Dear design office,

We run rehabilitation clinics for stroke and injury patients. Our therapists move a weak arm by hand for half an hour at a time and tire before the patient does. We want a powered exoskeleton trainer for one adult arm, standing on the floor beside a chair or wheelchair. It must move the shoulder, elbow, forearm and wrist. We expect to take 100 a year.

It must train right and left arms alike. The shoulder joint lies 900 to 1,250 mm above the floor, shoulder to elbow measures 280 to 350 mm, and elbow to wrist 255 to 295 mm. Arms are up to 105 mm thick above the elbow and 80 mm below it. Many patients cannot lift the arm to put it on. A therapist must adjust the lengths without tools.

We need the upper arm raised from hanging to 100 degrees and turned 80 degrees about its own length. The elbow should bend 90 degrees, the forearm turn 50 each way and the wrist 60 each way. Speeds are 60 degrees a second at shoulder and elbow, and 90 at forearm and wrist. The limb weighs up to 5 kg, taken at the hand. We also want grip force measured up to 80 N.

Patient and therapist must each be able to stop it, and a stopped or unpowered machine must still let the patient out. It runs from 220 V, 50 Hz, at no more than 600 VA, and must satisfy IEC 60601-1.

One person rolls it between rooms through 900 mm doorways. Parked, it should stay under 1.6 m high. Total mass must not exceed 170 kg.

The builder is a medium-sized equipment maker with machining, sheet metal, welding and assembly. Its usual suppliers cover castings, mouldings, extrusions, printed parts, heat treatment, rubber, electronics and motion components.

Regards,
Clinical equipment purchasing

## Design

**What the arm has to carry**

The worst case is the longest arm held level. Shoulder to elbow is 350 mm, elbow to wrist 295, and I place the grip 117 beyond the wrist, so the 5 kg limb hangs 762 mm from the shoulder. That is 5 × 9.81 × 0.762 = 37 N m. The machine's own arm adds about 50 by my mass estimate, so shoulder flexion must hold about 87 N m. With the elbow bent square and the forearm level, the limb gives 5 × 9.81 × 0.412 = 20 N m and the forearm about 12 more. Elbow and upper arm rotation each see that.

**Three axes through one shoulder**

An exoskeleton that turns about other points than the patient's joints drags the cuffs along the skin. I therefore let three axes meet in the shoulder centre: J1 vertical, J2 horizontal, J3 along the upper arm. J4 is the elbow, J5 turns the forearm and J6 the wrist.

J1 has to sit above the shoulder. A boom carries it there from a column 560 mm behind the shoulder centre, which leaves the chair's place free.

For left and right I could build two mirrored arms, or one arm with enough range. Two arms double six drives and still have to be exchanged. One arm can swing half a turn through the hanging position while J3 turns it upright again. That asks for 240 degrees at J2 (30 above level on either side) and 180 at J3. I take it, although it puts the elbow drive on the inner side of a left arm.

**Shoulder drives**

J1 and J2 each have a size 25 strain wave reducer, 100:1, with its own crossed roller bearing and a hollow shaft for the harness. J1 turns about the vertical, so weight puts no torque on it. Starting an arm of about 6 kg m² to 60 degrees a second in 0.2 s takes about 31 N m, against 60 rated. Its frameless motor gives 1.0 × 100 = 100 N m before losses.

At J2 a servo in line with the reducer would stand about 70 mm further out than the belt cover does now, and would block the hollow shaft. I set the 400 W servo 125 mm above the hub, pointing back over the link, with two belts from 24 to 36 teeth. It gives 1.27 × 1.5 × 100 = 190 N m before losses, so the reducer sets the joint's rating: 87 N m, 157 peak. A belt can break over a patient, so a second brake sits on the reducer's input and holds 1.2 × 100 = 120 N m. With a single belt gone, though, the release would drop the arm, for no motor then slows it. So two 9 mm belts run side by side, kept apart by a middle flange on the motor's pulley, and either carries the joint's peak alone: 157 / 100 / 0.0286 = 55 N, about 75 with the reducer's losses, where such a belt may pull about 150. A first break shows only behind the belt cover, so both belts are looked at in every service.

J1 stops on a pin in a groove of the boom at 50 mm radius. Peak torque puts 150 / 0.05 = 3 kN on it, so the pin is a hardened 8 mm dowel.

**Rings that open for a limb**

J3 and J5 turn about the inside of the patient's arm. A closed ring bearing is stiff, but a limp hand would have to be threaded through it. An open arc lets the arm be laid in from above. The upper one covers about 250 degrees at 109 mm radius, the forearm one about half a circle.

Cam followers of 12 mm run in grooves in the faces and rim. They need a hard track, so the arcs are 16MnCr5, milled and case-hardened. The rim groove is ground afterwards. No wheel of our shop reaches the face grooves, so these are finished before the quench, and eccentric followers take up what the heat moves.

Gear teeth on a hardened open arc would need grinding too, and would lie bare beside the patient. I use toothed belts lying on the rim with their smooth backs outward. Rollers in the carriage lift them off and round a pulley. At J3 two belts share the load: 40 / (2 × 0.110) = about 180 N each. The brake sits ahead of them, so if one breaks the other must hold up to 80 / 0.110 = 730 N at the joint's peak. The belt maker must confirm that, or the belts must be wider. The gearmotor gives 5.4 × 8.56 = 46 N m before losses, against 32 needed. J5 has one belt and 14 N m.

**Elbow, wrist and the two lengths**

After a side change the elbow drive lies beside the trunk, so depth matters more than diameter. A servo like J2's is 140 mm long. A flat size 20 reducer with a 14 mm thick frameless motor, its brake inside the rotor, takes 62 mm from output face to cap. It ends 127 mm from the arm's axis. It gives 0.6 × 100 = 60 N m before losses. I rate it 40, which is more than many flat reducers of this size are listed for, so the maker must confirm it.

The wrist gearmotor drives its shaft directly at 81:1. The limb asks 5 × 9.81 × 0.117 = 5.7 N m of it, the hand parts a little more, and 8 is rated.

The upper arm lengthens on two ground rods. The 16 mm rod takes the bending, about 50 N m at its clamp, which is 125 MPa. The 12 mm one stops it twisting. A Tr 10 × 2 screw with a knob sets the length. Its lead angle is about 4 degrees, so it locks itself. The forearm slides 40 mm on a bar, set by a thumb wheel on an M8 rod.

The cuffs are open printed PA12 shells, 118 and 90 mm inside their liners. The grip holds a 10 kg beam load cell behind a milled aluminium finger bar.

**Column, base and cabinet**

A 2,000 N actuator with a self-locking screw lifts 400 mm inside two extruded tubes guided by acetal. At full height the guides are 0.39 m apart. The stretched arm's tipping moment of about 280 N m presses each with about 720 N. Weight plus friction stays under 1 kN.

The base plate is 20 mm steel, about 65 kg where weight helps. With the front castors turned inward, base and cabinet give about 38 kg m against tipping forwards, and boom, arm and limb take about 14.

At 100 a year the links are milled from 6061, with 7075 where sections are thin. The cabinet shells are vacuum-formed ABS, since moulding tools of that size do not suit the number. Metal panels are laser-cut and bent, and the complicated covers are printed.

**One harness along the arm**

A coiled 22-core trunk climbs the column round the actuator. The servo drives sit at their joints on one bus, so only power, earth, data, stop, release and brake cores go on. The harness passes J1, J2 and J4 through hollow shafts. At J3, J5 and the upper slide it runs in rolling loops.

A boom button and the patient's hand stop both act on a two-channel safety relay, which cuts motor power and lets all the brakes close. A release button feeds the brakes from a battery, past relay and controller, so the arm sinks slowly against shorted motors.

**Building and reaching it**

Column, base and electrics go together first. J1's bearing must not be pressed on through the reducer, so its rotor shaft has a 6 mm wide neck for a split anvil and the reducer hangs free. Then follow boom, shoulder, J3 with its arc, elbow and forearm, and the covers last. Behind each cabinet side panel is a 320 × 410 mm service opening.

**Against the brief**

- Beside a chair or wheelchair: to be tried with the clinics' own. The base plate starts 95 mm behind the shoulder centre, and its bay for a rear wheel, about 340 mm wide near its inner end, reaches to 260. The cabinet's front stands above it at 280, and a large wheel would meet that first. If one does, the column must stand further back on a longer boom, and tipping must be worked out again.
- Shoulder height: met, 875 to 1,275 mm.
- Arm lengths without tools: met, 280 to 350 and 255 to 295 mm.
- Arm thickness: met, 118 and 90 mm.
- Raising the arm: met on the right, from hanging to 120 degrees. Missed on the left, where the controller keeps the upper arm 40 degrees from hanging so that the elbow drive clears the trunk. The release bypasses the controller, so the side change must also set a hard stop for J2 there. That stop has to be worked out: it must stand below the hub, take J2's peak torque and let the arm through only during the side change. Hanging itself would take a mirrored left arm with six more drives: does the buyer want it?
- Upper arm rotation: met, 90 degrees a side.
- Elbow: missed with the upper arm near level or higher. The joint bends 100 degrees, but while it bends upward the angle above level plus the elbow angle is held to 65, to keep the hand off the boom. The full 90 needs the upper arm 25 degrees below level. Lifting boom and shoulder arm clear of the hand takes at least 412 + 28 + 120 − 300 = 260 mm (grip height, half its collar, gap, headroom now), and 1.6 m parked leaves 214. Will the buyer accept the limit?
- Forearm and wrist: met, 60 and 70 degrees each way.
- Speeds: to be tested. J2's motor needs 10 × 150 = 1,500 rpm.
- 5 kg limb: J2 works right at its rating with both slides out, so its heating is to be tested.
- Grip force: to be tested, above all at the bar's lower end. The cell reads to 98 N. A full squeeze there bends the aluminium bar 80 × 63³ / (3 × 69,000 × 1,700) = 0.06 mm, and the cell gives 0.4 at most, in a gap of 1.5. A printed PA12 bar, about 40 times less stiff, would bend over 2 mm, onto the cell's fixed end.
- Stop and release: provided, to be tested.
- 600 VA: to be tested. The six arm joints at rated torque and speed deliver about 270 W. But the two supplies can give 400 + 150 = 550 W, which leaves little for losses, so the controller needs a limit on total power, still to be worked out.
- IEC 60601-1: to be tested, including tipping.
- Doorway: met, 780 mm with the front castors turned straight out and the arm swung forward. Whether one person rolls it easily by the rear handle is to be tested.
- Parked height: met, 1,386 mm.
- Mass: estimated at 140 kg, perhaps 150, to be weighed.

There are no torque sensors. The controller relies on motor current and, at J1, J2, J4 and J5, on paired encoders, so its sensitivity to a patient's resistance also needs trials. J5's brake sits ahead of its single belt, so a broken belt would leave the forearm free to turn. It needs a second belt that can carry the load alone. Arc, pulley and carriage have to be worked out about 13 mm wider for that, and must still pass the elbow.

The model that follows doesn't have J5's second belt or the left arm's J2 stop yet. These two, the makers' word on J3's belts and the elbow reducer, and the buyer's two answers hold up its release.

design.py (build123d, millimetres) builds the pieces and their assembly, and ends with product, the parts list, where each made piece names the folder of its shop programs. Part 1 of 6:

FILE: design.py
"""Stationary six-axis arm rehabilitation exoskeleton on a lifting column, set for the right arm."""

import math
from functools import cache
from typing import NamedTuple

from build123d import *


CUT = Mode.SUBTRACT
UP, DOWN = (Align.CENTER, Align.CENTER, Align.MIN), (Align.CENTER, Align.CENTER, Align.MAX)

# ---------------------------------------------------------------- axes and frames
SHOULDER_Z = 875
COLUMN_Y = 560  # column behind the shoulder centre
UPPER_ARM, UPPER_ARM_MOST = 280, 350
FOREARM, FOREARM_LEAST, FOREARM_MOST = 272, 255, 295
HAND = 117
BOOM_Z = 1232
STROKE = 400
J1_RANGE, J2_RANGE, J3_RANGE, J4_RANGE, J5_RANGE, J6_RANGE = (-169, 169), (-210, 30), (0, 180), (0, 100), (-60, 60), (-70, 70)
J1_FACE, J2_FACE, J4_FACE = 1226, -200, -65  # output faces of the strain wave units

BASE = Pos(0, COLUMN_Y, 0)
BOOM = Pos(0, 0, BOOM_Z)
SHOULDER = Pos(0, 0, SHOULDER_Z)
ELBOW = SHOULDER * Pos(UPPER_ARM, 0, 0)
WRIST = ELBOW * Pos(FOREARM, 0, 0)
GRIP = WRIST * Pos(HAND, 0, 0)
J1 = Pos(0, 0, J1_FACE)
J2 = SHOULDER * Pos(0, J2_FACE, 0) * Rot(90, 0, 0)
J4 = ELBOW * Pos(0, J4_FACE, 0) * Rot(90, 0, 0)

LEAD_IN = 0.5  # chamfer on pilots and seats
SLIP = 0.03  # a pilot is this much under its bore
BOND = 0.06  # play of a bonded seat
PRESS = 0.02  # the hole that keeps a dowel is reamed this much under
INTERFERENCE = 0.01  # of a shaft in a bearing's inner ring
RECESS = 2  # depth of the pilot on a reducer's output


# ---------------------------------------------------------------- sketching
def on_x(x):
    """Sketch (y, z); extrudes toward +x."""
    return Plane.YZ.offset(x)


def on_y(y):
    """Sketch (x, z); extrudes toward -y."""
    return Plane.XZ.offset(-y)


def on_z(z):
    """Sketch (x, y); extrudes toward +z."""
    return Plane.XY.offset(z)


def polar(r, angle, centre=(0, 0)):
    return (centre[0] + r * math.cos(math.radians(angle)), centre[1] + r * math.sin(math.radians(angle)))


def lifted(frame, z):
    return frame * Pos(0, 0, z)


def ring_of(d, count, start=0.0, centre=(0, 0)):
    return [polar(d / 2, start + 360 * k / count, centre) for k in range(count)]


def corners_of(u, v, centre=(0, 0)):
    return [(centre[0] + a * u, centre[1] + b * v) for a in (1, -1) for b in (1, -1)]


def both_sides(points):
    """A half outline and its mirror image about the second axis."""
    return [*points, *((-p[0], *p[1:]) for p in reversed(points) if p[0])]


def bend_ends(before, corner, after, radius):
    """Start, middle and end of the arc that rounds a corner."""
    a, b = (before - corner).normalized(), (after - corner).normalized()
    half = math.radians(a.get_angle(b)) / 2
    return corner + a * (radius / math.tan(half)), corner + (a + b).normalized() * (radius / math.sin(half) - radius), corner + b * (radius / math.tan(half))


def rounded_wire(points):
    """A closed outline through (u, v) or (u, v, corner radius)."""
    at = [Vector(*p[:2]) for p in points]
    turns = [bend_ends(at[k - 1], at[k], at[(k + 1) % len(at)], p[2]) if len(p) > 2 and p[2] else (at[k],) for k, p in enumerate(points)]
    edges = []
    for turn, following in zip(turns, turns[1:] + turns[:1]):
        if len(turn) == 3:
            edges.append(Edge.make_three_point_arc(*turn))
        if (following[0] - turn[-1]).length > 1e-6:
            edges.append(Edge.make_line(turn[-1], following[0]))
    return Wire(edges)


def outline(points, mode=Mode.ADD):
    area = sum(p[0] * q[1] - q[0] * p[1] for p, q in zip(points, points[1:] + points[:1]))
    add(Face(rounded_wire(points if area > 0 else points[::-1])), mode=mode)


def span(u, v, radius=0.0, mode=Mode.ADD):
    """A rectangle between two pairs of limits."""
    outline([(u[0], v[0], radius), (u[1], v[0], radius), (u[1], v[1], radius), (u[0], v[1], radius)], mode)


def about(width, middle=0.0):
    return (middle - width / 2, middle + width / 2)


def discs(d, *centres, mode=Mode.ADD):
    with Locations(*(centres or [(0, 0)])):
        Circle(d / 2, mode=mode)


def slot(a, b, width, mode=Mode.ADD):
    with Locations(((a[0] + b[0]) / 2, (a[1] + b[1]) / 2)):
        SlotCenterToCenter(math.dist(a, b), width, rotation=math.degrees(math.atan2(b[1] - a[1], b[0] - a[0])), mode=mode)


def arc_slot(radius, middle, half_angle, width):
    SlotArc(Edge.make_three_point_arc(*(polar(radius, middle + k * half_angle) for k in (-1, 0, 1))), width)


def round_corners(radius, where):
    """Fillets the sketch's corners at which where(u, v) holds."""
    fillet([v for v in vertices() if where(v.X, v.Y)], radius)


def block(x, y, z, mode=Mode.ADD):
    with Locations((sum(x) / 2, sum(y) / 2, sum(z) / 2)):
        Box(abs(x[1] - x[0]), abs(y[1] - y[0]), abs(z[1] - z[0]), mode=mode)


def facing(way, level, points=((0, 0),)):
    """Places on the plane at that level, with their z along way ("+x", "-y", ...); points give the other two coordinates."""
    k = "xyz".index(way[1])
    normal = [(1 if way[0] == "+" else -1) * (i == k) for i in range(3)]
    return tuple(Plane((*p[:k], level, *p[k:]), x_dir=(0, 1, 0) if k == 0 else (1, 0, 0), z_dir=normal).location for p in points)


def rounds(axis, d, limits, points=((0, 0),), mode=Mode.ADD):
    """Cylinders along an axis between two limits."""
    with Locations(*facing("+" + axis, min(limits), points)):
        Cylinder(d / 2, abs(limits[1] - limits[0]), align=UP, mode=mode)


def turned(points, mode=Mode.ADD):
    """Revolves a profile of (diameter, z) or (diameter, z, chamfer) about z."""
    at, profile = [Vector(p[0] / 2, p[1]) for p in points], []
    for k, p in enumerate(points):
        sides = (at[k - 1], at[(k + 1) % len(at)]) if len(p) > 2 else ()
        profile += [at[k] + (side - at[k]).normalized() * p[2] for side in sides] or [at[k]]
    with BuildSketch(Plane.XZ) as section:
        outline([(p.X, p.Y) for p in profile])
    revolve(section.sketch, Axis.Z, mode=mode)


def seat(d, way, level, depth, points=((0, 0),)):
    """A bored seat with its lead-in, in the face that looks along way."""
    with Locations(*facing(way, level, points)):
        Cylinder(d / 2, depth, align=DOWN, mode=CUT)
        Cone(d / 2, d / 2 + LEAD_IN, LEAD_IN, align=DOWN, mode=CUT)


def engrave(strokes, plane):
    """Cuts lines 0.5 wide and 0.2 deep along edges that are drawn in a face's plane."""
    with BuildSketch(plane) as lines:
        for stroke in strokes:
            if stroke.geom_type == GeomType.LINE:
                slot(tuple(stroke @ 0)[:2], tuple(stroke @ 1)[:2], 0.5)
            else:
                SlotArc(stroke, 0.5)
    extrude(lines.sketch, amount=-0.2, mode=CUT)


def face_at(axis, level):
    """The largest flat face across an axis at that level."""
    k = "xyz".index(axis)
    return max((f for f in faces().filter_by({"x": Axis.X, "y": Axis.Y, "z": Axis.Z}[axis]) if abs(tuple(f.center())[k] - level) < 1e-4), key=lambda f: f.area)


# ---------------------------------------------------------------- fasteners
PITCH = {3: 0.5, 4: 0.7, 5: 0.8, 6: 1.0, 8: 1.25, 10: 1.5, 12: 1.75}
CLEARANCE = {3: 3.4, 4: 4.5, 5: 5.5, 6: 6.6, 8: 9, 12: 13.5}
COUNTERBORE = {3: 6.5, 4: 8, 5: 9.5, 6: 11, 8: 14}
TAP_DRILL = {3: 2.5, 4: 3.3, 5: 4.2, 6: 5, 8: 6.8, 10: 8.5, 12: 10.2}
CAP_HEAD = {3: (5.5, 2.5), 4: (7, 3), 5: (8.5, 4), 6: (10, 5), 8: (13, 6), 12: (18, 10)}  # diameter, key
BUTTON_HEAD = {3: (5.7, 1.65, 2), 4: (7.6, 2.2, 2.5), 5: (9.5, 2.75, 3), 6: (10.5, 3.3, 4), 8: (14, 4.4, 5)}  # diameter, height, key
SUNK_HEAD = 2.24  # times the thread
CAP, BUTTON, SUNK, GRUB, DOWEL = "ISO4762", "ISO7380", "ISO10642", "ISO4026", "ISO2338"
HARD_DOWEL = "ISO8734"


class Screws(NamedTuple):
    """Like fasteners: each seat is the middle of the bearing face, with the shank along its -z; the thread starts at grip."""

    kind: str
    d: float
    length: float
    grip: float
    frame: Location
    seats: tuple
    sink: float = 0  # depth of the counterbore

    def seen_from(self, frame=None):
        return [s if frame is None else frame.inverse() * self.frame * s for s in self.seats]


def cleared(screws, frame=None, head=True):
    """Clearance holes, with the counterbore or countersink if the head lies in this piece."""
    for place in screws.seen_from(frame):
        with Locations(place):
            Cylinder(CLEARANCE[screws.d] / 2, screws.grip, align=DOWN, mode=CUT)
            if head and screws.sink:
                Cylinder(COUNTERBORE[screws.d] / 2, screws.sink, align=UP, mode=CUT)
            if head and screws.kind == SUNK:
                Cone(screws.d / 2, SUNK_HEAD * screws.d / 2, (SUNK_HEAD - 1) * screws.d / 2, align=DOWN, mode=CUT)


def threaded(places, d, depth, through=False):
    """Tapped holes down each place's -z; a blind one is drilled two pitches deeper."""
    with Locations(*places):
        Cylinder(d / 2, depth, align=DOWN, mode=CUT)
        if not through:
            Cylinder(TAP_DRILL[d] / 2, depth + 2 * PITCH[d], align=DOWN, mode=CUT)


def thread_depth(screws):
    return screws.length - screws.grip + 2 * PITCH[screws.d]


def tapped(screws, frame=None, through=0.0):
    threaded([p * Pos(0, 0, -screws.grip) for p in screws.seen_from(frame)], screws.d, through or thread_depth(screws), bool(through))


def reamed(dowels, frame=None, beyond=2.0, under=0.0):
    """Dowel holes; a dowel stands on its seat, along +z."""
    with Locations(*(p * Pos(0, 0, -beyond) for p in dowels.seen_from(frame))):
        Cylinder((dowels.d - under) / 2, dowels.length + 2 * beyond, align=UP, mode=CUT)


def located(dowels, pair, beyond=2.0):
    """A reamed hole for the first of two dowels, and for the second a slot that points at it."""
    first, second = (dowels.seats[k] for k in pair)
    reamed(dowels._replace(seats=(first,)), beyond=beyond)
    with BuildSketch(Plane(second.position, x_dir=first.position - second.position, z_dir=second.z_axis.direction).offset(-beyond)) as oblong:
        SlotCenterToCenter(1, dowels.d + PRESS)
    extrude(oblong.sketch, amount=dowels.length + 2 * beyond, mode=CUT)


@cache
def make_fastener(kind, d, length):
    tip = min(0.12 * d, 0.6)
    with BuildPart() as screw:
        shank = [(0, -length), (d, -length, tip)]
        if kind in (DOWEL, HARD_DOWEL):
            turned([(0, 0), (d, 0, d / 10), (d, length, d / 10), (0, length)])
            return screw.part
        if kind == CAP:
            (head, key), top = CAP_HEAD[d], d
            turned([*shank, (d, 0), (head, 0), (head, top, d / 10), (0, top)])
        elif kind == BUTTON:
            head, top, key = BUTTON_HEAD[d]
            turned([*shank, (d, 0), (head, 0), (head, 0.15 * top), (0.8 * head, 0.62 * top), (0.45 * head, top), (0, top)])
        elif kind == SUNK:
            top, key = 0, BUTTON_HEAD[d][2]
            turned([*shank, (d, (1 - SUNK_HEAD) * d / 2), (SUNK_HEAD * d, 0), (0, 0)])
        else:
            top, key = 0, d / 2
            turned([*shank, (d, 0), (0, 0)])
        with BuildSketch(on_z(top)):
            RegularPolygon(key / 2, 6, major_radius=False)
        extrude(amount=-0.42 * d, mode=CUT)
    return screw.part


@cache
def make_ring(outside, bore, height):
    """Washers, magnets' rings, plain sleeves."""
    with BuildPart() as ring:
        turned([(bore, 0), (outside, 0), (outside, height), (bore, height)])
    return ring.part


@cache
def make_spacer(d, length, stud):
    """Hexagon spacer with a stud below and a tapped hole above."""
    with BuildPart() as spacer:
        with BuildSketch():
            RegularPolygon(CAP_HEAD[d][0] / 2, 6, major_radius=False)
        extrude(amount=length)
        rounds("z", d, (-stud, 0))
        rounds("z", d, (length - min(length - 1, 14), length), mode=CUT)
    return spacer.part


THIN_NUT = (10, 3)  # ISO 4035 M6: across flats, height


@cache
def make_thin_nut():
    with BuildPart() as nut:
        with BuildSketch():
            RegularPolygon(THIN_NUT[0] / 2, 6, major_radius=False)
            Circle(3, mode=CUT)
        extrude(amount=THIN_NUT[1])
    return nut.part


def inserted(screws, frame=None):
    """Holes for bonded brass inserts."""
    d, length = INSERTS[screws.d]
    with Locations(*(p * Pos(0, 0, -screws.grip) for p in screws.seen_from(frame))):
        Cylinder((d + BOND) / 2, max(length, screws.length - screws.grip) + 0.5, align=DOWN, mode=CUT)


def inserts(screws):
    d, length = INSERTS[screws.d]
    return [screws.frame * s * Pos(0, 0, -screws.grip - length) * make_ring(d, screws.d, length) for s in screws.seats]


INSERTS = {3: (4, 6), 4: (5, 8)}  # by thread: diameter, length
BEARINGS = {"6805": (25, 28.8, 37, 7), "6804": (20, 23.8, 32, 7), "6801": (12, 14.9, 21, 5)}  # bore, inner ring, outside, width


def make_inner_ring(name):
    bore, race, _, width = BEARINGS[name]
    return make_ring(race, bore, width)


@cache
def make_outer_ring(name):
    _, race, outside, width = BEARINGS[name]
    with BuildPart() as ring:
        turned([(race + 0.1, 0), (outside, 0, 0.3), (outside, width, 0.3), (race + 0.1, width)])
    return ring.part


# ---------------------------------------------------------------- pulleys and belts
BELT_PITCH, BELT_LINE, BELT_BACK, BELT_GROOVE = 5, 0.57, 2.0, 3.3  # HTD 5M: pitch, pitch line over the tips, thickness over the tips, groove
KEYS = {8: (3, 1.4), 10: (3, 1.4), 12: (4, 1.8), 14: (5, 2.3)}  # DIN 6885, by shaft: width, depth in the hub


def pulley_diameter(teeth):
    return teeth * BELT_PITCH / math.pi - 2 * BELT_LINE


def pulley_grooves(teeth):
    """Centres of a pulley's round grooves."""
    return ring_of(pulley_diameter(teeth) - 1, teeth)


def pulley_rim(teeth, limits):
    """Toothed rim about z for two belts, with a flange at each end and one between them."""
    d = pulley_diameter(teeth)
    with BuildSketch(on_z(limits[0])) as rim:
        Circle(d / 2)
        discs(BELT_GROOVE, *pulley_grooves(teeth), mode=CUT)
    extrude(rim.sketch, amount=limits[1] - limits[0])
    for z in (limits[0], sum(limits) / 2 - 0.5, limits[1] - 1):
        rounds("z", d + 4, (z, z + 1))


def keyway(bore, limits):
    """Toward +x."""
    width, depth = KEYS[bore]
    block((0, bore / 2 + depth), about(width), limits, CUT)


@cache
def make_belt(teeth, other_teeth, distance, width):
    """The belt round a pulley at the origin and one along +x; its teeth are left off."""
    with BuildPart() as belt:
        with BuildSketch():
            for over, mode in ((BELT_BACK, Mode.ADD), (0.02, CUT)):
                a, b = pulley_diameter(teeth) / 2 + over, pulley_diameter(other_teeth) / 2 + over
                lean = math.degrees(math.acos((a - b) / distance))
                ends = [polar(a, lean), polar(a, -lean), polar(b, -lean, (distance, 0)), polar(b, lean, (distance, 0))]
                loop = [Edge.make_three_point_arc(ends[0], (-a, 0), ends[1]), Edge.make_line(ends[1], ends[2]), Edge.make_three_point_arc(ends[2], (distance + b, 0), ends[3]), Edge.make_line(ends[3], ends[0])]
                add(Face(Wire(loop)), mode=mode)
        extrude(amount=width)
    return belt.part


# ================================================================ base, castors and column (frame BASE)
PLATE_Z = (85, 105)
PLATE_X, PLATE_REAR_X = 353, 296
PLATE_FRONT, PLATE_BAY, PLATE_REAR = -465, -300, 310
FRONT_CASTOR, REAR_CASTOR = (298, -410), (246, 260)
CASTOR_WHEEL, CASTOR_TREAD, CASTOR_TRAIL, CASTOR_STEM = 63, 25, 32, 16
FOOT_Z, FOOT_SIZE = (PLATE_Z[1], 125), (230, 174)
OUTER, OUTER_TOP, INNER, INNER_BOTTOM, TUBE_WALL = (128, 154), 1134, (115, 118), 340, 4
OUTER_PORTS, INNER_PORTS, PORT_BOSS = corners_of(40, 68.5), corners_of(48, 49.5), 13  # screw ports
COLUMN_GROOVE = 15
GUIDE_PLAY = 0.2  # each side; shoe and cap are cut to suit each lot of tube
CAP_THICK, CAP_RIM, CAP_SKIRT, SHOE_THICK, SHOE_SLEEVE = 6, 3.5, 25, 20, 9
CLEVIS_PIN, CLEVIS_GAP, CLEVIS_LEAD, CLEVIS_BASE, PIN_HOLE = 25, 20.4, 2.5, 10, 20
PISTON_Z, PISTON_HEIGHT, GLAND_Z = 250, 20, 720
HOLDER, HOLDER_Z = (56, 52, 12), 1000  # of the patient's hand stop, behind the column
HAND_STOP = (32, 44, 110)  # grip, head, length
HAND_STOP_Y = OUTER[1] / 2 + 30
TRUNK_HOLE, LIFT_HOLE, GROMMET_BORE = (-45, 200), (40, 200), 18  # in the outer tube's left wall
POST, POST_D, POST_WALL, HANDLE_Z, HANDLE_BEND = (170, 130), 32, 3, 870, 50
HANDLE_FOOT, SLEEVE_D, SLEEVE_FROM = PLATE_Z[0] + 2, 37, 803
INLET, EARTH, TRANSFORMER, FAN = (217, 160), (-166, -150), (-21, 148), (0, -165)
TRANSFORMER_SIZE = (120, 85)
FAN_SIZE, FAN_THICK, FAN_BORE = 80, 25, 76
INLET_HOLE = 22
PANEL_X, PANEL_THICK, PANEL_BEND, PANEL_HALF, PANEL_TOP, PANEL_FLANGE, PANEL_FOOT = POST[0] - POST_D / 2, 5, 7.5, 200, 610, 40, 105

CASTORS = [BASE * Pos(s * x, y, 0) * Rot(0, 0, turn) for (x, y), turn in ((FRONT_CASTOR, 0), (REAR_CASTOR, 180)) for s in (1, -1)]
CLEVISES = [BASE * Pos(0, 0, FOOT_Z[1]) * Rot(0, 0, 180), BASE * Pos(0, 0, BOOM_Z) * Rot(0, 180, 0)]
SUPPLY_PANEL, DRIVE_PANEL = (BASE * Plane((s * PANEL_X, 0, 0), x_dir=(0, s, 0), z_dir=(s, 0, 0)).location for s in (1, -1))

FOOT_BOLTS = Screws(CAP, 12, 35, 20, BASE, facing("-z", PLATE_Z[0], corners_of(94, 60)))
COLUMN_SCREWS = Screws(CAP, 6, 30, 12, BASE, facing("-z", FOOT_Z[0] + 8, OUTER_PORTS), 8)
SHOE_SCREWS = Screws(CAP, 6, 30, 12, BASE, facing("-z", INNER_BOTTOM - 12, INNER_PORTS), 8)
COLUMN_CAP_SCREWS = Screws(SUNK, 6, 20, CAP_THICK, BASE, facing("+z", OUTER_TOP + CAP_THICK, OUTER_PORTS))
BOOM_SCREWS = Screws(CAP, 6, 40, 22, BASE, facing("+z", BOOM_Z + 22, INNER_PORTS), 28)
LOWER_CLEVIS_SCREWS, UPPER_CLEVIS_SCREWS = (Screws(CAP, 6, 20, CLEVIS_BASE, place, facing("+z", CLEVIS_BASE, [(22, 0), (-22, 0)])) for place in CLEVISES)
HOLDER_SCREWS = Screws(BUTTON, 4, 10, 6.5, BASE, facing("+y", OUTER[1] / 2 + 6.5, [(x, HOLDER_Z - HOLDER[2] / 2) for x in (-22, 22)]), HOLDER[1])
PANEL_FOOT_SCREWS = Screws(BUTTON, 6, 16, PANEL_THICK, BASE, facing("+z", PLATE_Z[1] + PANEL_THICK, [(s * (PANEL_X + 24), y) for s in (1, -1) for y in (-80, 0, 80)]))
INLET_SCREWS = Screws(BUTTON, 4, 10, 2, BASE, facing("-z", PLATE_Z[0] - 2, [(INLET[0], INLET[1] + y) for y in (-33, 33)]))
FAN_SCREWS = Screws(CAP, 4, 35, FAN_THICK, BASE, facing("+z", PLATE_Z[1] + FAN_THICK, corners_of(35.75, 35.75, FAN)))
PANEL_EARTH, FOOT_EARTH, LUG_THICK = (-170, 135), (-94, -20), 3  # each panel and the column has an earth screw of its own
BOND_SCREWS = Screws(BUTTON, 5, 8, LUG_THICK, BASE, (*facing("+x", PANEL_X + LUG_THICK, [PANEL_EARTH]), *facing("-x", -PANEL_X - LUG_THICK, [PANEL_EARTH]), *facing("+z", FOOT_Z[1] + LUG_THICK, [FOOT_EARTH])))
EARTH_SCREW = Screws(CAP, 6, 30, LUG_THICK, BASE, facing("+z", PLATE_Z[1] + LUG_THICK, [EARTH]))
TRANSFORMER_SCREW = Screws(CAP, 6, 110, TRANSFORMER_SIZE[1] + 2, BASE, facing("+z", PLATE_Z[1] + TRANSFORMER_SIZE[1] + 2, [TRANSFORMER]))
JOINER, JOINER_ENDS, JOINER_FOOT = (50, 6), (210, 86), 35  # a bent bar behind the shells' seam, front and rear: section; y of its foot's end and its top's; slope at its foot
JOINER_FOOT_SCREWS = Screws(BUTTON, 6, 16, JOINER[1], BASE, facing("+z", PLATE_Z[1] + JOINER[1], corners_of(14, JOINER_ENDS[0] + 9)))


def make_base_plate():
    thick = PLATE_Z[1] - PLATE_Z[0]
    with BuildPart() as plate:
        with BuildSketch(on_z(PLATE_Z[0])):
            outline(both_sides([(170, PLATE_BAY, 80), (PLATE_X - 110, PLATE_FRONT, 54), (PLATE_X, PLATE_FRONT, 54), (PLATE_X, -250, 300), (PLATE_REAR_X, -60, 300), (PLATE_REAR_X, PLATE_REAR, 50)]))
            discs(FAN_BORE, FAN, mode=CUT)
            discs(INLET_HOLE, INLET, mode=CUT)
            discs(POST_D + 1, POST, (-POST[0], POST[1]), mode=CUT)
        extrude(amount=thick)
        threaded(facing("-z", PLATE_Z[0], [(s * x, y) for x, y in (FRONT_CASTOR, REAR_CASTOR) for s in (1, -1)]), 12, thick, True)
        cleared(FOOT_BOLTS)
        for screws in (PANEL_FOOT_SCREWS, JOINER_FOOT_SCREWS, INLET_SCREWS, FAN_SCREWS):
            tapped(screws)
        for screws in (EARTH_SCREW, TRANSFORMER_SCREW):
            tapped(screws, through=thick)
    return plate.part


@cache
def make_castor_mount():
    with BuildPart() as mount:
        top = PLATE_Z[0]
        turned([(0, top - 20), (20, top - 20), (20, top - 13), (52, top - 13), (52, top - 3), (76, top - 3), (76, top), (12, top), (12, top + CASTOR_STEM, 1), (0, top + CASTOR_STEM)])
    return mount.part


@cache
def make_castor_fork():
    hub = (-CASTOR_TRAIL, CASTOR_WHEEL / 2)
    with BuildPart() as fork:
        rounds("z", 58, (60, PLATE_Z[0] - 13))
        with BuildSketch(on_x(0)):
            outline([(22, 57, 6), (-62, 57, 10), (-62, 32), (4, 32, 8)])
        extrude(amount=31, both=True)
        with BuildSketch(on_x(0)):
            outline([(10, 61), (-40, 61), (-52, 14, 14), (-16, 14, 14)])
        extrude(amount=27, both=True)
        rounds("x", 22, about(72), [(hub[0], hub[1] + 6)])
        with BuildSketch(on_x(0)):  # brake pedal
            outline([(-20, 69), (-66, 66, 8), (-92, 38), (-86, 33), (-62, 56), (-50, 55), (-44, 64.6), (-20, 64.6)])
        extrude(amount=21.5, both=True)
        block(about(27), (-100, -66), (45, 58), CUT)
        rounds("x", CASTOR_WHEEL + 3, about(CASTOR_TREAD + 1), [hub], CUT)
        rounds("x", 10, about(40), [hub])
        rounds("z", 20.1, (PLATE_Z[0] - 20.1, PLATE_Z[0]), mode=CUT)
    return fork.part


@cache
def make_castor_wheel():
    with BuildPart() as wheel:
        turned([(10.1, -CASTOR_TREAD / 2), (CASTOR_WHEEL, -CASTOR_TREAD / 2, 1.5), (CASTOR_WHEEL, CASTOR_TREAD / 2, 1.5), (10.1, CASTOR_TREAD / 2)])
    return wheel.part


def make_column_foot():
    with BuildPart() as foot:
        with BuildSketch(on_z(FOOT_Z[0])):
            span(about(FOOT_SIZE[0]), about(FOOT_SIZE[1]), 20)
        extrude(amount=FOOT_Z[1] - FOOT_Z[0])
        tapped(FOOT_BOLTS, through=FOOT_Z[1] - FOOT_Z[0])
        tapped(LOWER_CLEVIS_SCREWS, BASE)
        tapped(BOND_SCREWS)
        cleared(COLUMN_SCREWS)
    return foot.part


def column_room(play=0.0):
    """The outer tube's hollow between its screw ports, less a play."""
    with BuildSketch() as room:
        span(about(OUTER[0] - 2 * (TUBE_WALL + play)), about(OUTER[1] - 2 * (TUBE_WALL + play)), 3)
        for x, y in OUTER_PORTS:
            slot((x, y), (x, 1.2 * y), PORT_BOSS + 10 * play, CUT)
        round_corners(2, lambda x, y: abs(abs(x) - OUTER_PORTS[0][0]) < PORT_BOSS and abs(y) > OUTER_PORTS[0][1] + 1)
    return room.sketch


def outer_section():
    with BuildSketch() as section:
        span(about(OUTER[0]), about(OUTER[1]), 7)
        discs(3, *corners_of(COLUMN_GROOVE, OUTER[1] / 2 + 0.6), mode=CUT)
        add(column_room(), mode=CUT)
        discs(TAP_DRILL[6], *OUTER_PORTS, mode=CUT)
    return section.sketch


def inner_section():
    x, y = INNER[0] / 2 - TUBE_WALL, INNER[1] / 2 - TUBE_WALL
    u, v = (c - PORT_BOSS / 2 for c in INNER_PORTS[0])
    quarter = [(x, v, 2), (u, v, 6), (u, y, 2)]
    with BuildSketch() as section:
        span(about(INNER[0]), about(INNER[1]), 6)
        outline(both_sides([(a, -b, r) for a, b, r in reversed(quarter)] + quarter), CUT)
        discs(TAP_DRILL[6], *INNER_PORTS, mode=CUT)
    return section.sketch


def make_outer_tube():
    with BuildPart() as tube:
        extrude(on_z(FOOT_Z[1]) * outer_section(), amount=OUTER_TOP - FOOT_Z[1])
        for screws in (COLUMN_SCREWS, COLUMN_CAP_SCREWS):
            tapped(screws)
        rounds("x", GROMMET_BORE + 4, (-OUTER[0] / 2, TUBE_WALL - OUTER[0] / 2), [TRUNK_HOLE, LIFT_HOLE], CUT)
        rounds("y", PIN_HOLE, (-OUTER[1] / 2, TUBE_WALL - OUTER[1] / 2), [(0, FOOT_Z[1] + CLEVIS_PIN)], CUT)  # way in for the lower pin
        tapped(HOLDER_SCREWS, through=TUBE_WALL)
    return tube.part


def make_stop_holder():
    """The hand stop hangs in this ring by its head; its cord passes the gap."""
    (width, reach, thick), wall = HOLDER, OUTER[1] / 2
    with BuildPart() as holder:
        with BuildSketch(on_z(HOLDER_Z)):
            span(about(width), (wall, wall + reach), 3)
            discs(HAND_STOP[0] + 2, (0, HAND_STOP_Y), mode=CUT)
            span(about(12), (HAND_STOP_Y, wall + 2 * reach), mode=CUT)
        extrude(amount=-thick)
        cleared(HOLDER_SCREWS)
    return holder.part


def make_hand_stop():
    grip, head, length = HAND_STOP
    with BuildPart() as stop:
        turned([(0, 24 - length), (grip, 24 - length, 6), (grip, 0), (head, 0), (head, 10, 1), (22, 10), (22, 14), (grip + 4, 14, 1), (grip + 4, 24, 4), (0, 24)])
    return stop.part


def make_inner_tube():
    with BuildPart() as tube:
        extrude(on_z(INNER_BOTTOM) * inner_section(), amount=BOOM_Z - INNER_BOTTOM)
        for screws in (SHOE_SCREWS, BOOM_SCREWS):
            tapped(screws)
        rounds("y", PIN_HOLE, (INNER[1] / 2 - TUBE_WALL, INNER[1] / 2), [(0, BOOM_Z - CLEVIS_PIN)], CUT)  # way in for the upper pin
    return tube.part


@cache
def make_grommet(wall):
    with BuildPart() as grommet:
        hole = GROMMET_BORE + 4
        turned([(GROMMET_BORE, -1.5), (hole + 2.4, -1.5), (hole + 2.4, 0), (hole, 0), (hole, wall), (hole + 2.4, wall), (hole + 2.4, wall + 1.5), (GROMMET_BORE, wall + 1.5)])
    return grommet.part


def make_guide_shoe():
    with BuildPart() as shoe:
        with BuildSketch(on_z(INNER_BOTTOM)):
            add(column_room(GUIDE_PLAY))
            Circle(50, mode=CUT)
        extrude(amount=-SHOE_THICK)
        cleared(SHOE_SCREWS)
        rounds("z", SHOE_SLEEVE, (INNER_BOTTOM - SHOE_SCREWS.grip, INNER_BOTTOM), INNER_PORTS, CUT)
    return shoe.part


def make_column_cap():
    """Its skirt is the upper guide of the inner tube."""
    with BuildPart() as cap:
        with BuildSketch(on_z(OUTER_TOP)):
            span(about(OUTER[0] + 2 * CAP_RIM), about(OUTER[1] + 2 * CAP_RIM), 10)
        extrude(amount=CAP_THICK)
        with BuildSketch(on_z(OUTER_TOP)):
            span(about(OUTER[0] - 2 * (TUBE_WALL + GUIDE_PLAY)), about(80), 0)
            span(about(56), about(OUTER[1] - 2 * (TUBE_WALL + GUIDE_PLAY)), 3)
        extrude(amount=-CAP_SKIRT)
        with BuildSketch(on_z(OUTER_TOP + CAP_THICK)):
            span(about(INNER[0] + 2 * GUIDE_PLAY), about(INNER[1] + 2 * GUIDE_PLAY), 6.2)
        extrude(amount=-CAP_THICK - CAP_SKIRT, mode=CUT)
        cleared(COLUMN_CAP_SCREWS)
    return cap.part


@cache
def make_clevis():
    with BuildPart() as clevis:
        with BuildSketch():
            span(about(60), about(40), 6)
        extrude(amount=CLEVIS_BASE)
        block(about(28), about(40), (CLEVIS_BASE, CLEVIS_PIN + 13))
        with BuildSketch(on_x(0)):  # the fork, with a lead-in for the actuator's eye
            outline(both_sides([(CLEVIS_GAP / 2, CLEVIS_BASE), (CLEVIS_GAP / 2, CLEVIS_PIN + 13 - CLEVIS_LEAD), (CLEVIS_GAP / 2 + CLEVIS_LEAD, CLEVIS_PIN + 13)]))
        extrude(amount=14, both=True, mode=CUT)
        rounds("y", 10, (0, 20), [(0, CLEVIS_PIN)], CUT)
        rounds("y", 8, (-20, 0), [(0, CLEVIS_PIN)], CUT)
        cleared(LOWER_CLEVIS_SCREWS)
    return clevis.part


@cache
def make_clevis_pin():
    """ISO 7379 shoulder screw."""
    with BuildPart() as pin:
        turned([(0, -43), (8, -43, 0.6), (8, -30.2), (9.96, -30.2), (9.96, 0), (16, 0), (16, 7, 0.7), (0, 7)])
        with BuildSketch(on_z(7)):
            RegularPolygon(2.5, 6, major_radius=False)
        extrude(amount=-4, mode=CUT)
    return pin.part


def make_lift_case():
    eye = FOOT_Z[1] + CLEVIS_PIN
    with BuildPart() as case:
        with BuildSketch(on_y(0)):
            slot((0, eye), (0, eye + 30), 26)
            discs(10, (0, eye), mode=CUT)
        extrude(amount=10, both=True)
        with BuildSketch(on_z(eye + 18)):
            span((-24, 57), about(48), 20)
        extrude(amount=60)
        rounds("z", 36, (eye + 78, 310), [(38, 0)])
        rounds("z", 40, (eye + 78, GLAND_Z))
        rounds("z", 32.2, (PISTON_Z, PISTON_Z + PISTON_HEIGHT + STROKE), mode=CUT)
        rounds("z", 25.1, (PISTON_Z, GLAND_Z), mode=CUT)
    return case.part


def make_lift_rod():
    eye = BOOM_Z - CLEVIS_PIN
    with BuildPart() as rod:
        rounds("z", 32, (PISTON_Z, PISTON_Z + PISTON_HEIGHT))
        rounds("z", 25, (PISTON_Z, eye - 18))
        with BuildSketch(on_y(0)):
            slot((0, eye), (0, eye - 18), 24)
            discs(10, (0, eye), mode=CUT)
        extrude(amount=10, both=True)
    return rod.part


# ================================================================ cabinet (frame BASE)
CABINET_X, CABINET_TOP, CABINET_FLOOR, CABINET_RADII = 241, 660, 93, (80, 100)
CABINET_Y = 280
HUMP_X, HUMP_TOP, HUMP_RADIUS, HUMP_CHEEK, HUMP_LEAN, HUMP_ROOT = 124, 706, 32, 5, 3, 5
HUMP_KNEE = CABINET_TOP - CABINET_RADII[1] - 10
SHELL_WALL, SHELL_EDGE, SEAM, NOTCH_RADIUS = 3, 8, 0.5, 8
SHELL_DRAFT = 1
SIDE_X, SIDE_WALL, SIDE_INSET = 276, 3, (30, 40, 45)  # inset below, at front and rear, above
SIDE_EDGE = 15
HATCH = (about(320), (180, 590))  # service opening behind each side panel
SPACERS = corners_of(180, 180, (0, 385))
VENTS, VENT_WIDTH = [((-90, z), (90, z)) for z in range(470, 551, 16)], 7
BUTTON_AT, BUTTON_HOLE = (70, 500), 22.5  # socket of the hand stop and mains switch in the rear wall
SEAM_SCREW_X, SEAM_SCREW_ANGLE = 16, 30  # the lowest screws stand on the shells' lower curve, at this angle
SEAM_SCREW_Z, SEAM_SCREW_Y = (300, 470), (110, 220)  # in the rear wall and in the roof
SIDES = [BASE, BASE * Rot(0, 0, 180)]
SIDE_SCREWS = Screws(BUTTON, 5, 12, SIDE_WALL, BASE, tuple(turn * s for turn in (Location(), Rot(0, 0, 180)) for s in facing("+x", SIDE_X, SPACERS)))
REAR_BUTTONS = [BASE * Pos(0, CABINET_Y, 0) * Rot(0, 0, -s * SHELL_DRAFT) * facing("+y", 0, [(s * BUTTON_AT[0], BUTTON_AT[1])])[0] for s in (1, -1)]
ROSETTE_Z, ROSETTE = CABINET_TOP - 2.5, (44, 9)
ROSETTE_SCREWS = Screws(GRUB, 4, 6, 0, BASE, facing("+y", POST[1] + ROSETTE[0] / 2, [(s * POST[0], ROSETTE_Z + 4) for s in (1, -1)]))
PRESS_NUT = (11, 8.7, 4)  # body, shank, height
POST_SCREWS = Screws(BUTTON, 6, 45, POST_D, BASE, tuple(p for s, way in ((1, "+x"), (-1, "-x")) for p in facing(way, s * (POST[0] + POST_D / 2), [(POST[1], 230), (POST[1], 560)])))


def seam_seats():
    """Screws of the right shell into the rear joiner: low, in the wall, in the roof."""
    sunk, radius = (SEAM_SCREW_X - 3) * math.tan(math.radians(SHELL_DRAFT)), CABINET_RADII[0]
    low = polar(radius - sunk, -SEAM_SCREW_ANGLE, (CABINET_Y - radius, CABINET_FLOOR + radius))
    return (Plane((SEAM_SCREW_X, *low), x_dir=(1, 0, 0), z_dir=(0, *polar(1, -SEAM_SCREW_ANGLE))).location,
            *facing("+y", CABINET_Y - sunk, [(SEAM_SCREW_X, z) for z in SEAM_SCREW_Z]), *facing("+z", HUMP_TOP - sunk, [(SEAM_SCREW_X, y) for y in SEAM_SCREW_Y]))


JOINER_INSET = SHELL_WALL + 0.5  # its edges then touch the drafted shells
JOINER_SCREWS = Screws(BUTTON, 4, 10, SHELL_WALL + 0.2, BASE, tuple(Pos(x, 0, 0) * s for x in (0, -2 * SEAM_SCREW_X) for s in seam_seats()))
ROOF_SEATS = tuple(Rot(0, 0, 180) * s for s in JOINER_SCREWS.seats if s.position.Z > CABINET_TOP)
SEAM_SCREWS = JOINER_SCREWS._replace(seats=(*JOINER_SCREWS.seats, *ROOF_SEATS, Rot(0, 0, 180) * Pos(-2 * SEAM_SCREW_X, 0, 0) * seam_seats()[0]))  # the front wall has one screw only


def cabinet_profile(inset, insets=(0, 0, 0)):
    y, low, high = CABINET_Y - inset - insets[1], CABINET_FLOOR + inset + insets[0], CABINET_TOP - inset - insets[2]
    return both_sides([(y, low, CABINET_RADII[0] - inset - insets[1]), (y, high, CABINET_RADII[1] - inset - insets[1])])


def hump_wall(z):
    return CABINET_Y - 1 - (z - HUMP_KNEE) * math.tan(math.radians(HUMP_LEAN))


def cabinet_body(inset, start=0):
    """The right half of the cabinet, that much inside its skin."""
    back = start * math.tan(math.radians(SHELL_DRAFT))
    knee, lean = HUMP_KNEE, lambda z: hump_wall(z) - inset - back
    top = HUMP_TOP - inset - back
    with BuildPart() as hump:
        with BuildSketch(on_x(start)):
            outline(both_sides([(lean(knee), knee, 20), (lean(top), top, HUMP_RADIUS - inset - back)]))
        extrude(amount=CABINET_X - start, taper=SHELL_DRAFT)
        cheek = Plane((HUMP_X - inset, 0, HUMP_TOP), x_dir=(0, 1, 0), z_dir=(1, 0, math.tan(math.radians(HUMP_CHEEK))))
        split(bisect_by=cheek, keep=Keep.BOTTOM)
        fillet(faces().sort_by(Axis.X)[-1].edges(), SHELL_EDGE - inset)
    with BuildPart() as body:
        with BuildSketch(on_x(start)):
            outline(cabinet_profile(inset + back))
        extrude(amount=CABINET_X - inset - start, taper=SHELL_DRAFT)
        fillet(faces().sort_by(Axis.X)[-1].edges(), SHELL_EDGE - inset)
        add(hump.part)
        fillet([e for e in edges() if abs(e.center().X - HUMP_X) < 12 and e.center().Z > knee and max((e @ 0).Z, (e @ 1).Z) < CABINET_TOP], HUMP_ROOT + inset)
    return body.part


@cache
def formed_shell():
    with BuildPart() as shell:
        add(cabinet_body(0))
        add(cabinet_body(SHELL_WALL, -5), mode=CUT)
        block((-10, CABINET_X + 1), about(4 * CABINET_Y), (0, PLATE_Z[1] + SEAM), CUT)
        block((-10, SEAM), about(4 * CABINET_Y), (0, HUMP_TOP + 1), CUT)
    return shell.part


@cache
def trimmed_shell():
    with BuildPart() as shell:
        add(formed_shell())
        with BuildSketch(on_z(CABINET_TOP)):
            span(about(OUTER[0] + 2), about(OUTER[1] + 2), NOTCH_RADIUS)
        extrude(amount=HUMP_TOP, mode=CUT)
        with BuildSketch(on_x(CABINET_X)):
            span(*HATCH, 30)
            discs(CLEARANCE[5], *SPACERS)
        extrude(amount=-2 * SHELL_WALL, mode=CUT)
        rounds("z", POST_D + 1, (CABINET_TOP - 10, CABINET_TOP), [POST], CUT)
        with Locations(BASE.inverse() * REAR_BUTTONS[0]):
            Cylinder(BUTTON_HOLE / 2, 4 * SHELL_WALL, mode=CUT)
    return shell.part


def seam_holes():
    with Locations(*SEAM_SCREWS.seats):
        Cylinder(CLEARANCE[SEAM_SCREWS.d] / 2, 4 * SHELL_WALL, mode=CUT)


def make_right_shell():
    with BuildPart() as shell:
        add(trimmed_shell())
        seam_holes()
    return shell.part


def make_left_shell():
    with BuildPart() as shell:
        add(trimmed_shell())
        mirror(about=Plane.YZ, mode=Mode.REPLACE)
        seam_holes()
    return shell.part


def joiner_path(depth):
    """The rear joiner's corners (y, z, radius), that far behind the face that it turns to the shells."""
    radius, inset, floor = CABINET_RADII[0], JOINER_INSET + depth, PLATE_Z[1] + depth
    (y, z), slope = polar(radius - inset, JOINER_FOOT - 90, (CABINET_Y - radius, CABINET_FLOOR + radius)), math.tan(math.radians(JOINER_FOOT))
    wall, top, kink = CABINET_Y - inset, HUMP_TOP - inset, HUMP_KNEE - 1 / math.tan(math.radians(HUMP_LEAN)) - depth * math.tan(math.radians(HUMP_LEAN / 2))
    return [(JOINER_ENDS[0], floor), (y - (z - floor) / slope, floor, 18 - depth), (wall, z + (wall - y) * slope, radius - inset), (wall, kink, 100 - depth),
            (wall - (top - kink) * math.tan(math.radians(HUMP_LEAN)), top, HUMP_RADIUS - inset), (JOINER_ENDS[1], top)]


@cache
def make_seam_joiner():
    width, thick = JOINER
    with BuildPart() as joiner:
        with BuildSketch(on_x(0)):
            outline([*joiner_path(0), *reversed(joiner_path(thick))])
        extrude(amount=width / 2, both=True)
        cleared(JOINER_FOOT_SCREWS)
        tapped(JOINER_SCREWS, through=thick + 1)
    return joiner.part


def side_body(inset, start=CABINET_X):
    """A side panel's dish, that much inside its skin."""
    rim = CABINET_X * math.tan(math.radians(SHELL_DRAFT)) + SHELL_EDGE - 3
    depth, lift = SIDE_X - CABINET_X, (PLATE_Z[1] - CABINET_FLOOR - rim + 1, 0, 0)
    with BuildPart() as body:
        for x in (start, SIDE_X - inset):
            with BuildSketch(on_x(x)):
                outline(cabinet_profile(rim, [(x - CABINET_X) / depth * i + inset * math.hypot(1, i / depth) + more for i, more in zip(SIDE_INSET, lift)]))
        loft(ruled=True)
        fillet(faces().sort_by(Axis.X)[-1].edges(), SIDE_EDGE - inset)
    return body.part


@cache
def formed_side_panel():
    with BuildPart() as panel:
        add(side_body(0))
        add(side_body(SIDE_WALL, CABINET_X - 1), mode=CUT)
    return panel.part


@cache
def make_side_panel():
    with BuildPart() as panel:
        add(formed_side_panel())
        with BuildSketch(on_x(SIDE_X)):
            for a, b in VENTS:
                slot(a, b, VENT_WIDTH)
            discs(CLEARANCE[5], *SPACERS)
        extrude(amount=-2 * SIDE_WALL, mode=CUT)
    return panel.part


def handle_tube(start, outside, bore):
    with BuildPart() as tube:
        with BuildSketch(on_z(start)):
            discs(outside, POST)
            discs(bore, POST, mode=CUT)
        with BuildLine():
            FilletPolyline(*((s * POST[0], POST[1], z) for s, z in ((1, start), (1, HANDLE_Z), (-1, HANDLE_Z), (-1, start))), radius=HANDLE_BEND)
        sweep()
    return tube.part


def make_push_handle():
    with BuildPart() as handle:
        add(handle_tube(HANDLE_FOOT, POST_D, POST_D - 2 * POST_WALL))
        cleared(POST_SCREWS)
    return handle.part


@cache
def make_plug(head, hole, length):
    """Rubber, and larger than its hole."""
    with BuildPart() as plug:
        turned([(0, -2), (head, -2, LEAD_IN), (head, 0), (hole + 0.8, 0), (hole + 0.8, length, 1), (hole - 5, length), (hole - 5, 0), (0, 0)])
    return plug.part


def turned_rosette():
    with BuildPart() as rosette:
        turned([(POST_D + 0.5, 0, LEAD_IN), (ROSETTE[0], 0, LEAD_IN), (ROSETTE[0], ROSETTE[1], 2), (POST_D + 0.5, ROSETTE[1], LEAD_IN)])
    return rosette.part


@cache
def make_rosette():
    with BuildPart() as rosette:
        add(turned_rosette())
        threaded(facing("+y", ROSETTE[0] / 2, [(0, 4)]), 4, 8, True)
    return rosette.part


# ---------------------------------------------------------------- electrics on the two panels
class Unit(NamedTuple):
    """A cased electrical unit with an ear above and below; places are its middles on the panel."""

    size: tuple
    panel: Location
    places: tuple

    def screws(self):
        return Screws(BUTTON, 4, 6, 2, self.panel, facing("+z", 2, [(u, v + s * (self.size[1] / 2 + 6)) for u, v in self.places for s in (1, -1)]))

    def frames(self):
        return [self.panel * Pos(u, v, 0) for u, v in self.places]


MOTOR_SUPPLY = Unit((215, 115, 50), SUPPLY_PANEL, ((-30, 260),))
LOGIC_SUPPLY = Unit((159, 97, 30), SUPPLY_PANEL, ((-58, 405),))
BATTERY = Unit((150, 100, 70), DRIVE_PANEL, ((20, 520),))
CONTROLLER = Unit((110, 70, 35), DRIVE_PANEL, ((115, 340),))
LIFT_DRIVER = Unit((70, 40, 35), DRIVE_PANEL, ((-40, 262),))
SHUNT = Unit((94, 41, 35), DRIVE_PANEL, ((110, 165),))
HARNESS_SOCKET = Unit((250, 24, 56), DRIVE_PANEL, ((33, 425),))
RAIL_AT, RAIL_LENGTH = (-30, 530), 220  # EN 60715 top-hat rail, 35 x 7.5
RAIL_UNITS = {"Safety relay": (-95, 22.5, 70), "Contactor": (-45, 45, 68), "Terminal row": (25, 60, 45)}  # place, width, depth
RAIL_SCREWS = Screws(BUTTON, 4, 6, 1, SUPPLY_PANEL, facing("+z", 1, [(RAIL_AT[0] + s * (RAIL_LENGTH / 2 - 12), RAIL_AT[1]) for s in (1, -1)]))
BRAKE_BOARD_AT, BRAKE_BOARD, BOARD_THICK, BOARD_RISE = (-30, 340), (90, 60), 1.6, 8
BRAKE_BOARD_HOLES = corners_of(BRAKE_BOARD[0] / 2 - 4, BRAKE_BOARD[1] / 2 - 4)
BRAKE_PLUGS = [(38, 0), (-10, 22), (24, 22)]  # supply and commands, brakes, release
BRAKE_BOARD_PLACE = DRIVE_PANEL * Pos(*BRAKE_BOARD_AT, BOARD_RISE)
BRAKE_BOARD_SCREWS = Screws(CAP, 3, 6, BOARD_THICK, BRAKE_BOARD_PLACE, facing("+z", BOARD_THICK, BRAKE_BOARD_HOLES))
SUPPLY_HOLES, DRIVE_HOLES = [(-160, 250), (60, 160)], [(160, 250), (-TRUNK_HOLE[0], TRUNK_HOLE[1]), (-LIFT_HOLE[0], LIFT_HOLE[1])]

PANEL_GROMMETS = [panel * Pos(u, v, -PANEL_THICK) for panel, holes in ((SUPPLY_PANEL, SUPPLY_HOLES), (DRIVE_PANEL, DRIVE_HOLES)) for u, v in holes]


def post_holes(panel):
    return [(p.position.X, p.position.Y) for p in POST_SCREWS.seen_from(panel) if p.position.Z > 0]


@cache
def make_press_nut():
    body, shank, height = PRESS_NUT
    with BuildPart() as nut:
        turned([(6, -0.9), (shank, -0.9), (shank, 0), (body, 0), (body, height), (6, height)])
    return nut.part


def panel_holes(panel):
    """(u, v, thread) of the tapped holes in a panel's web."""
    units = [u.screws() for u in (MOTOR_SUPPLY, LOGIC_SUPPLY, BATTERY, CONTROLLER, LIFT_DRIVER, SHUNT, HARNESS_SOCKET)] + [RAIL_SCREWS]
    holes = [(s.position.X, s.position.Y, 4) for screws in units if screws.frame is panel for s in screws.seats]
    holes += [(BRAKE_BOARD_AT[0] + u, BRAKE_BOARD_AT[1] + v, 3) for u, v in BRAKE_BOARD_HOLES if panel is DRIVE_PANEL]
    earth = (PANEL_EARTH[0] if panel is SUPPLY_PANEL else -PANEL_EARTH[0], PANEL_EARTH[1])
    return holes + [(u, v, 5) for u, v in (*SPACERS, earth)]


def equipment_panel(panel, cable_holes):
    """A web with a foot and two stiffening flanges; x runs along the web, y up, z outward."""
    t, r, low, foot = PANEL_THICK, PANEL_BEND, PLATE_Z[1], PANEL_FOOT
    relief = low + 2 * t + r
    with BuildPart() as sheet:
        with BuildSketch(on_y(PANEL_TOP)):
            half = [(PANEL_HALF, -t, t + r), (PANEL_HALF, PANEL_FLANGE), (PANEL_HALF - t, PANEL_FLANGE), (PANEL_HALF - t, 0, r)]
            outline(half + both_sides(half)[len(half):])
        extrude(amount=PANEL_TOP - relief)
        with BuildSketch(on_x(-foot)):
            outline([(relief, -t), (low, -t, t + r), (low, PANEL_FLANGE), (low + t, PANEL_FLANGE), (low + t, 0, r), (relief, 0)])
        extrude(amount=2 * foot)
        rounds("z", GROMMET_BORE + 4, (-t, 0), cable_holes, CUT)
        rounds("z", PRESS_NUT[1], (-t, 0), post_holes(panel), CUT)
        for u, v, d in panel_holes(panel):
            threaded(facing("+z", 0, [(u, v)]), d, t, True)
        cleared(PANEL_FOOT_SCREWS, panel)
    return sheet.part


def make_supply_panel():
    return equipment_panel(SUPPLY_PANEL, SUPPLY_HOLES)


def make_drive_panel():
    return equipment_panel(DRIVE_PANEL, DRIVE_HOLES)


@cache
def make_unit(size):
    width, height, depth = size
    with BuildPart() as unit:
        with BuildSketch():
            span(about(width), about(height), 2)
        extrude(amount=depth)
        with BuildSketch():
            span(about(min(width - 4, 40)), about(height + 24), 3)
            discs(CLEARANCE[4], (0, height / 2 + 6), (0, -height / 2 - 6), mode=CUT)
        extrude(amount=2)
        for k in range(-2, 3):  # cooling slots
            block(about(0.7 * width), about(2, k * height / 7), (depth - 1, depth), CUT)
    return unit.part


def make_mounting_rail():
    with BuildPart() as rail:
        with BuildSketch(on_x(-RAIL_LENGTH / 2)):
            half = [(13.5, 0), (13.5, 6.5), (17.5, 6.5), (17.5, 7.5), (12.5, 7.5), (12.5, 1)]
            outline(both_sides(half))
        extrude(amount=RAIL_LENGTH)
        cleared(RAIL_SCREWS, SUPPLY_PANEL * Pos(*RAIL_AT, 0))
    return rail.part


def make_rail_unit(name):
    _, width, depth = RAIL_UNITS[name]
    with BuildPart() as unit:
        with BuildSketch(on_x(-width / 2)):
            outline(both_sides([(17.55, 7.5), (17.55, 6.45), (16.9, 6.45), (17.6, 5), (42, 5), (42, 0.6 * depth), (24, 0.6 * depth), (24, depth)]))
        extrude(amount=width)
    return unit.part


def make_transformer():
    d, height = TRANSFORMER_SIZE
    with BuildPart() as transformer:
        with BuildSketch(Plane.XZ):
            span((20, d / 2), (0, height), 12)
            span((CLEARANCE[6] / 2, 42), (height - 1, height + 2))
            span((CLEARANCE[6] / 2, 34), (0, height))  # potted centre
        revolve(axis=Axis.Z)
    return transformer.part


def make_fan():
    with BuildPart() as fan:
        with BuildSketch():
            span(about(FAN_SIZE), about(FAN_SIZE), 4)
            Circle(FAN_BORE / 2, mode=CUT)
            Circle(17)
            with PolarLocations(FAN_BORE / 4, 7):
                Rectangle(FAN_BORE / 2 + 1, 2)
        extrude(amount=FAN_THICK)
        for d in (48, 62):  # guard rings
            turned([(d - 2, 0), (d + 2, 0), (d + 2, 2), (d - 2, 2)])
        cleared(FAN_SCREWS, BASE * Pos(*FAN, PLATE_Z[1]))
    return fan.part


def make_mains_inlet():
    """IEC 60320 C14; its mouth looks to the side, clear of the castor."""
    with BuildPart() as inlet:
        with BuildSketch():
            span(about(30), about(78), 6)
        extrude(amount=-2)
        with BuildSketch():
            span(about(42), about(54), 4)
        extrude(amount=-22)
        with BuildSketch(on_x(21)):
            outline(both_sides([(12.2, -20.5), (12.2, -9.5), (7.5, -4.2)]))
        extrude(amount=-17, mode=CUT)
        for y, z in ((-7, -14.5), (7, -14.5), (0, -10.5)):
            block((4, 19), about(2, y), about(4, z))
        cleared(INLET_SCREWS, BASE * Pos(*INLET, PLATE_Z[0]))
    return inlet.part


@cache
def make_panel_switch(head, height):
    """A 22 mm control with its threaded neck and contact block."""
    with BuildPart() as switch:
        turned([(0, -40), (19, -40), (19, -14), (22, -14), (22, 0), (30, 0), (30, 6, 1), (18, 6), (18, 12), (head, 12, 1), (head, height, 4), (0, height)])
    return switch.part


@cache
def make_ring_nut(d):
    with BuildPart() as nut:
        with BuildSketch():
            RegularPolygon(d / 2 + 3, 6, major_radius=False)
            Circle(d / 2, mode=CUT)
        extrude(amount=-5)
    return nut.part


def bare_board(size, holes):
    with BuildPart() as board:
        with BuildSketch():
            span(about(size[0]), about(size[1]), 3)
            discs(3.2, *holes, mode=CUT)
        extrude(amount=BOARD_THICK)
    return board.part


def make_brake_board():
    return bare_board(BRAKE_BOARD, BRAKE_BOARD_HOLES)


# ================================================================ strain wave joints (z runs from the output face to the motor)
class Reducer(NamedTuple):
    output: float  # diameters
    body: float
    flange: float
    pilot: float
    hub: float
    bore: float
    tube: float
    seat: float  # levels: under the flange, on it, on the pilot
    back: float
    end: float
    circle: float  # bolt circles and their threads
    screw: float
    output_circle: float
    output_screw: float
    output_count: int
    hub_circle: float
    bolt_angles: tuple

    def hub_screws(self, frame, length=10, grip=4, sink=0):
        return Screws(CAP, 3, length, grip, frame, facing("+z", self.end + 1 + grip, ring_of(self.hub_circle, 4, 45)), sink)

    def output_screws(self, frame, length, grip, sink=0):
        return Screws(CAP, self.output_screw, length, grip, frame, facing("-z", -grip, ring_of(self.output_circle, self.output_count, 180 / self.output_count)), sink)

    def bolts(self):
        return [polar(self.circle / 2, a) for a in self.bolt_angles]


SIZE_25 = Reducer(68, 86, 107, 85, 52, 20, 18, 36, 46, 52, 96, 5, 50, 6, 8, 44, tuple(22.5 + 45 * k for k in range(8)))
SIZE_20 = Reducer(54, 70, 90, 60, 40, 16, 14, 25, 30, 31, 82, 4, 42, 5, 6, 32, (-45, -15, 15, 45, 135, 195, 225))  # the flat build; seven of its twelve holes are used
REDUCER_NOSE, OUTPUT_DEPTH, HUB_DEPTH, TUBE_SOCKET = 6, 14, 9, 12


class Brake(NamedTuple):
    """Spring-applied; its disc floats on the flatted end of a shaft, and lifts off it."""

    d: float
    circle: float
    shaft: float

    def holes(self, start):
        return ring_of(self.circle, 3, start)

    def hung(self, frame, level):
        """Its place under a plate."""
        return lifted(frame, level) * Rot(180, 0, 0)

    def hanging_screws(self, kind, length, frame, level, grip, start):
        return Screws(kind, 3, length, grip, frame, facing("+z", level + grip, self.holes(start)))


LARGE_BRAKE, SMALL_BRAKE = Brake(56, 49, 24), Brake(44, 38, 19)
BRAKE_HEIGHT, BRAKE_THREAD, ENCODER_HEIGHT, SHAFT_FLAT = 14, 8, 9, 0.7
OUTPUT_RING, READER_GAP, READER_ANGLE = (RECESS + 0.4, REDUCER_NOSE - 0.4, 3), 0.3, 24  # from, to, wall; the encoder on a reducer's output

SWING_STATOR, SWING_ROTOR, SWING_BEARING = (76, 65, 26), (46, 30), "6805"  # diameter, level, length; diameter, bore
SWING_NECK = (26, 6)  # diameter, width; a split anvil holds the rotor shaft here while its bearing is pressed on
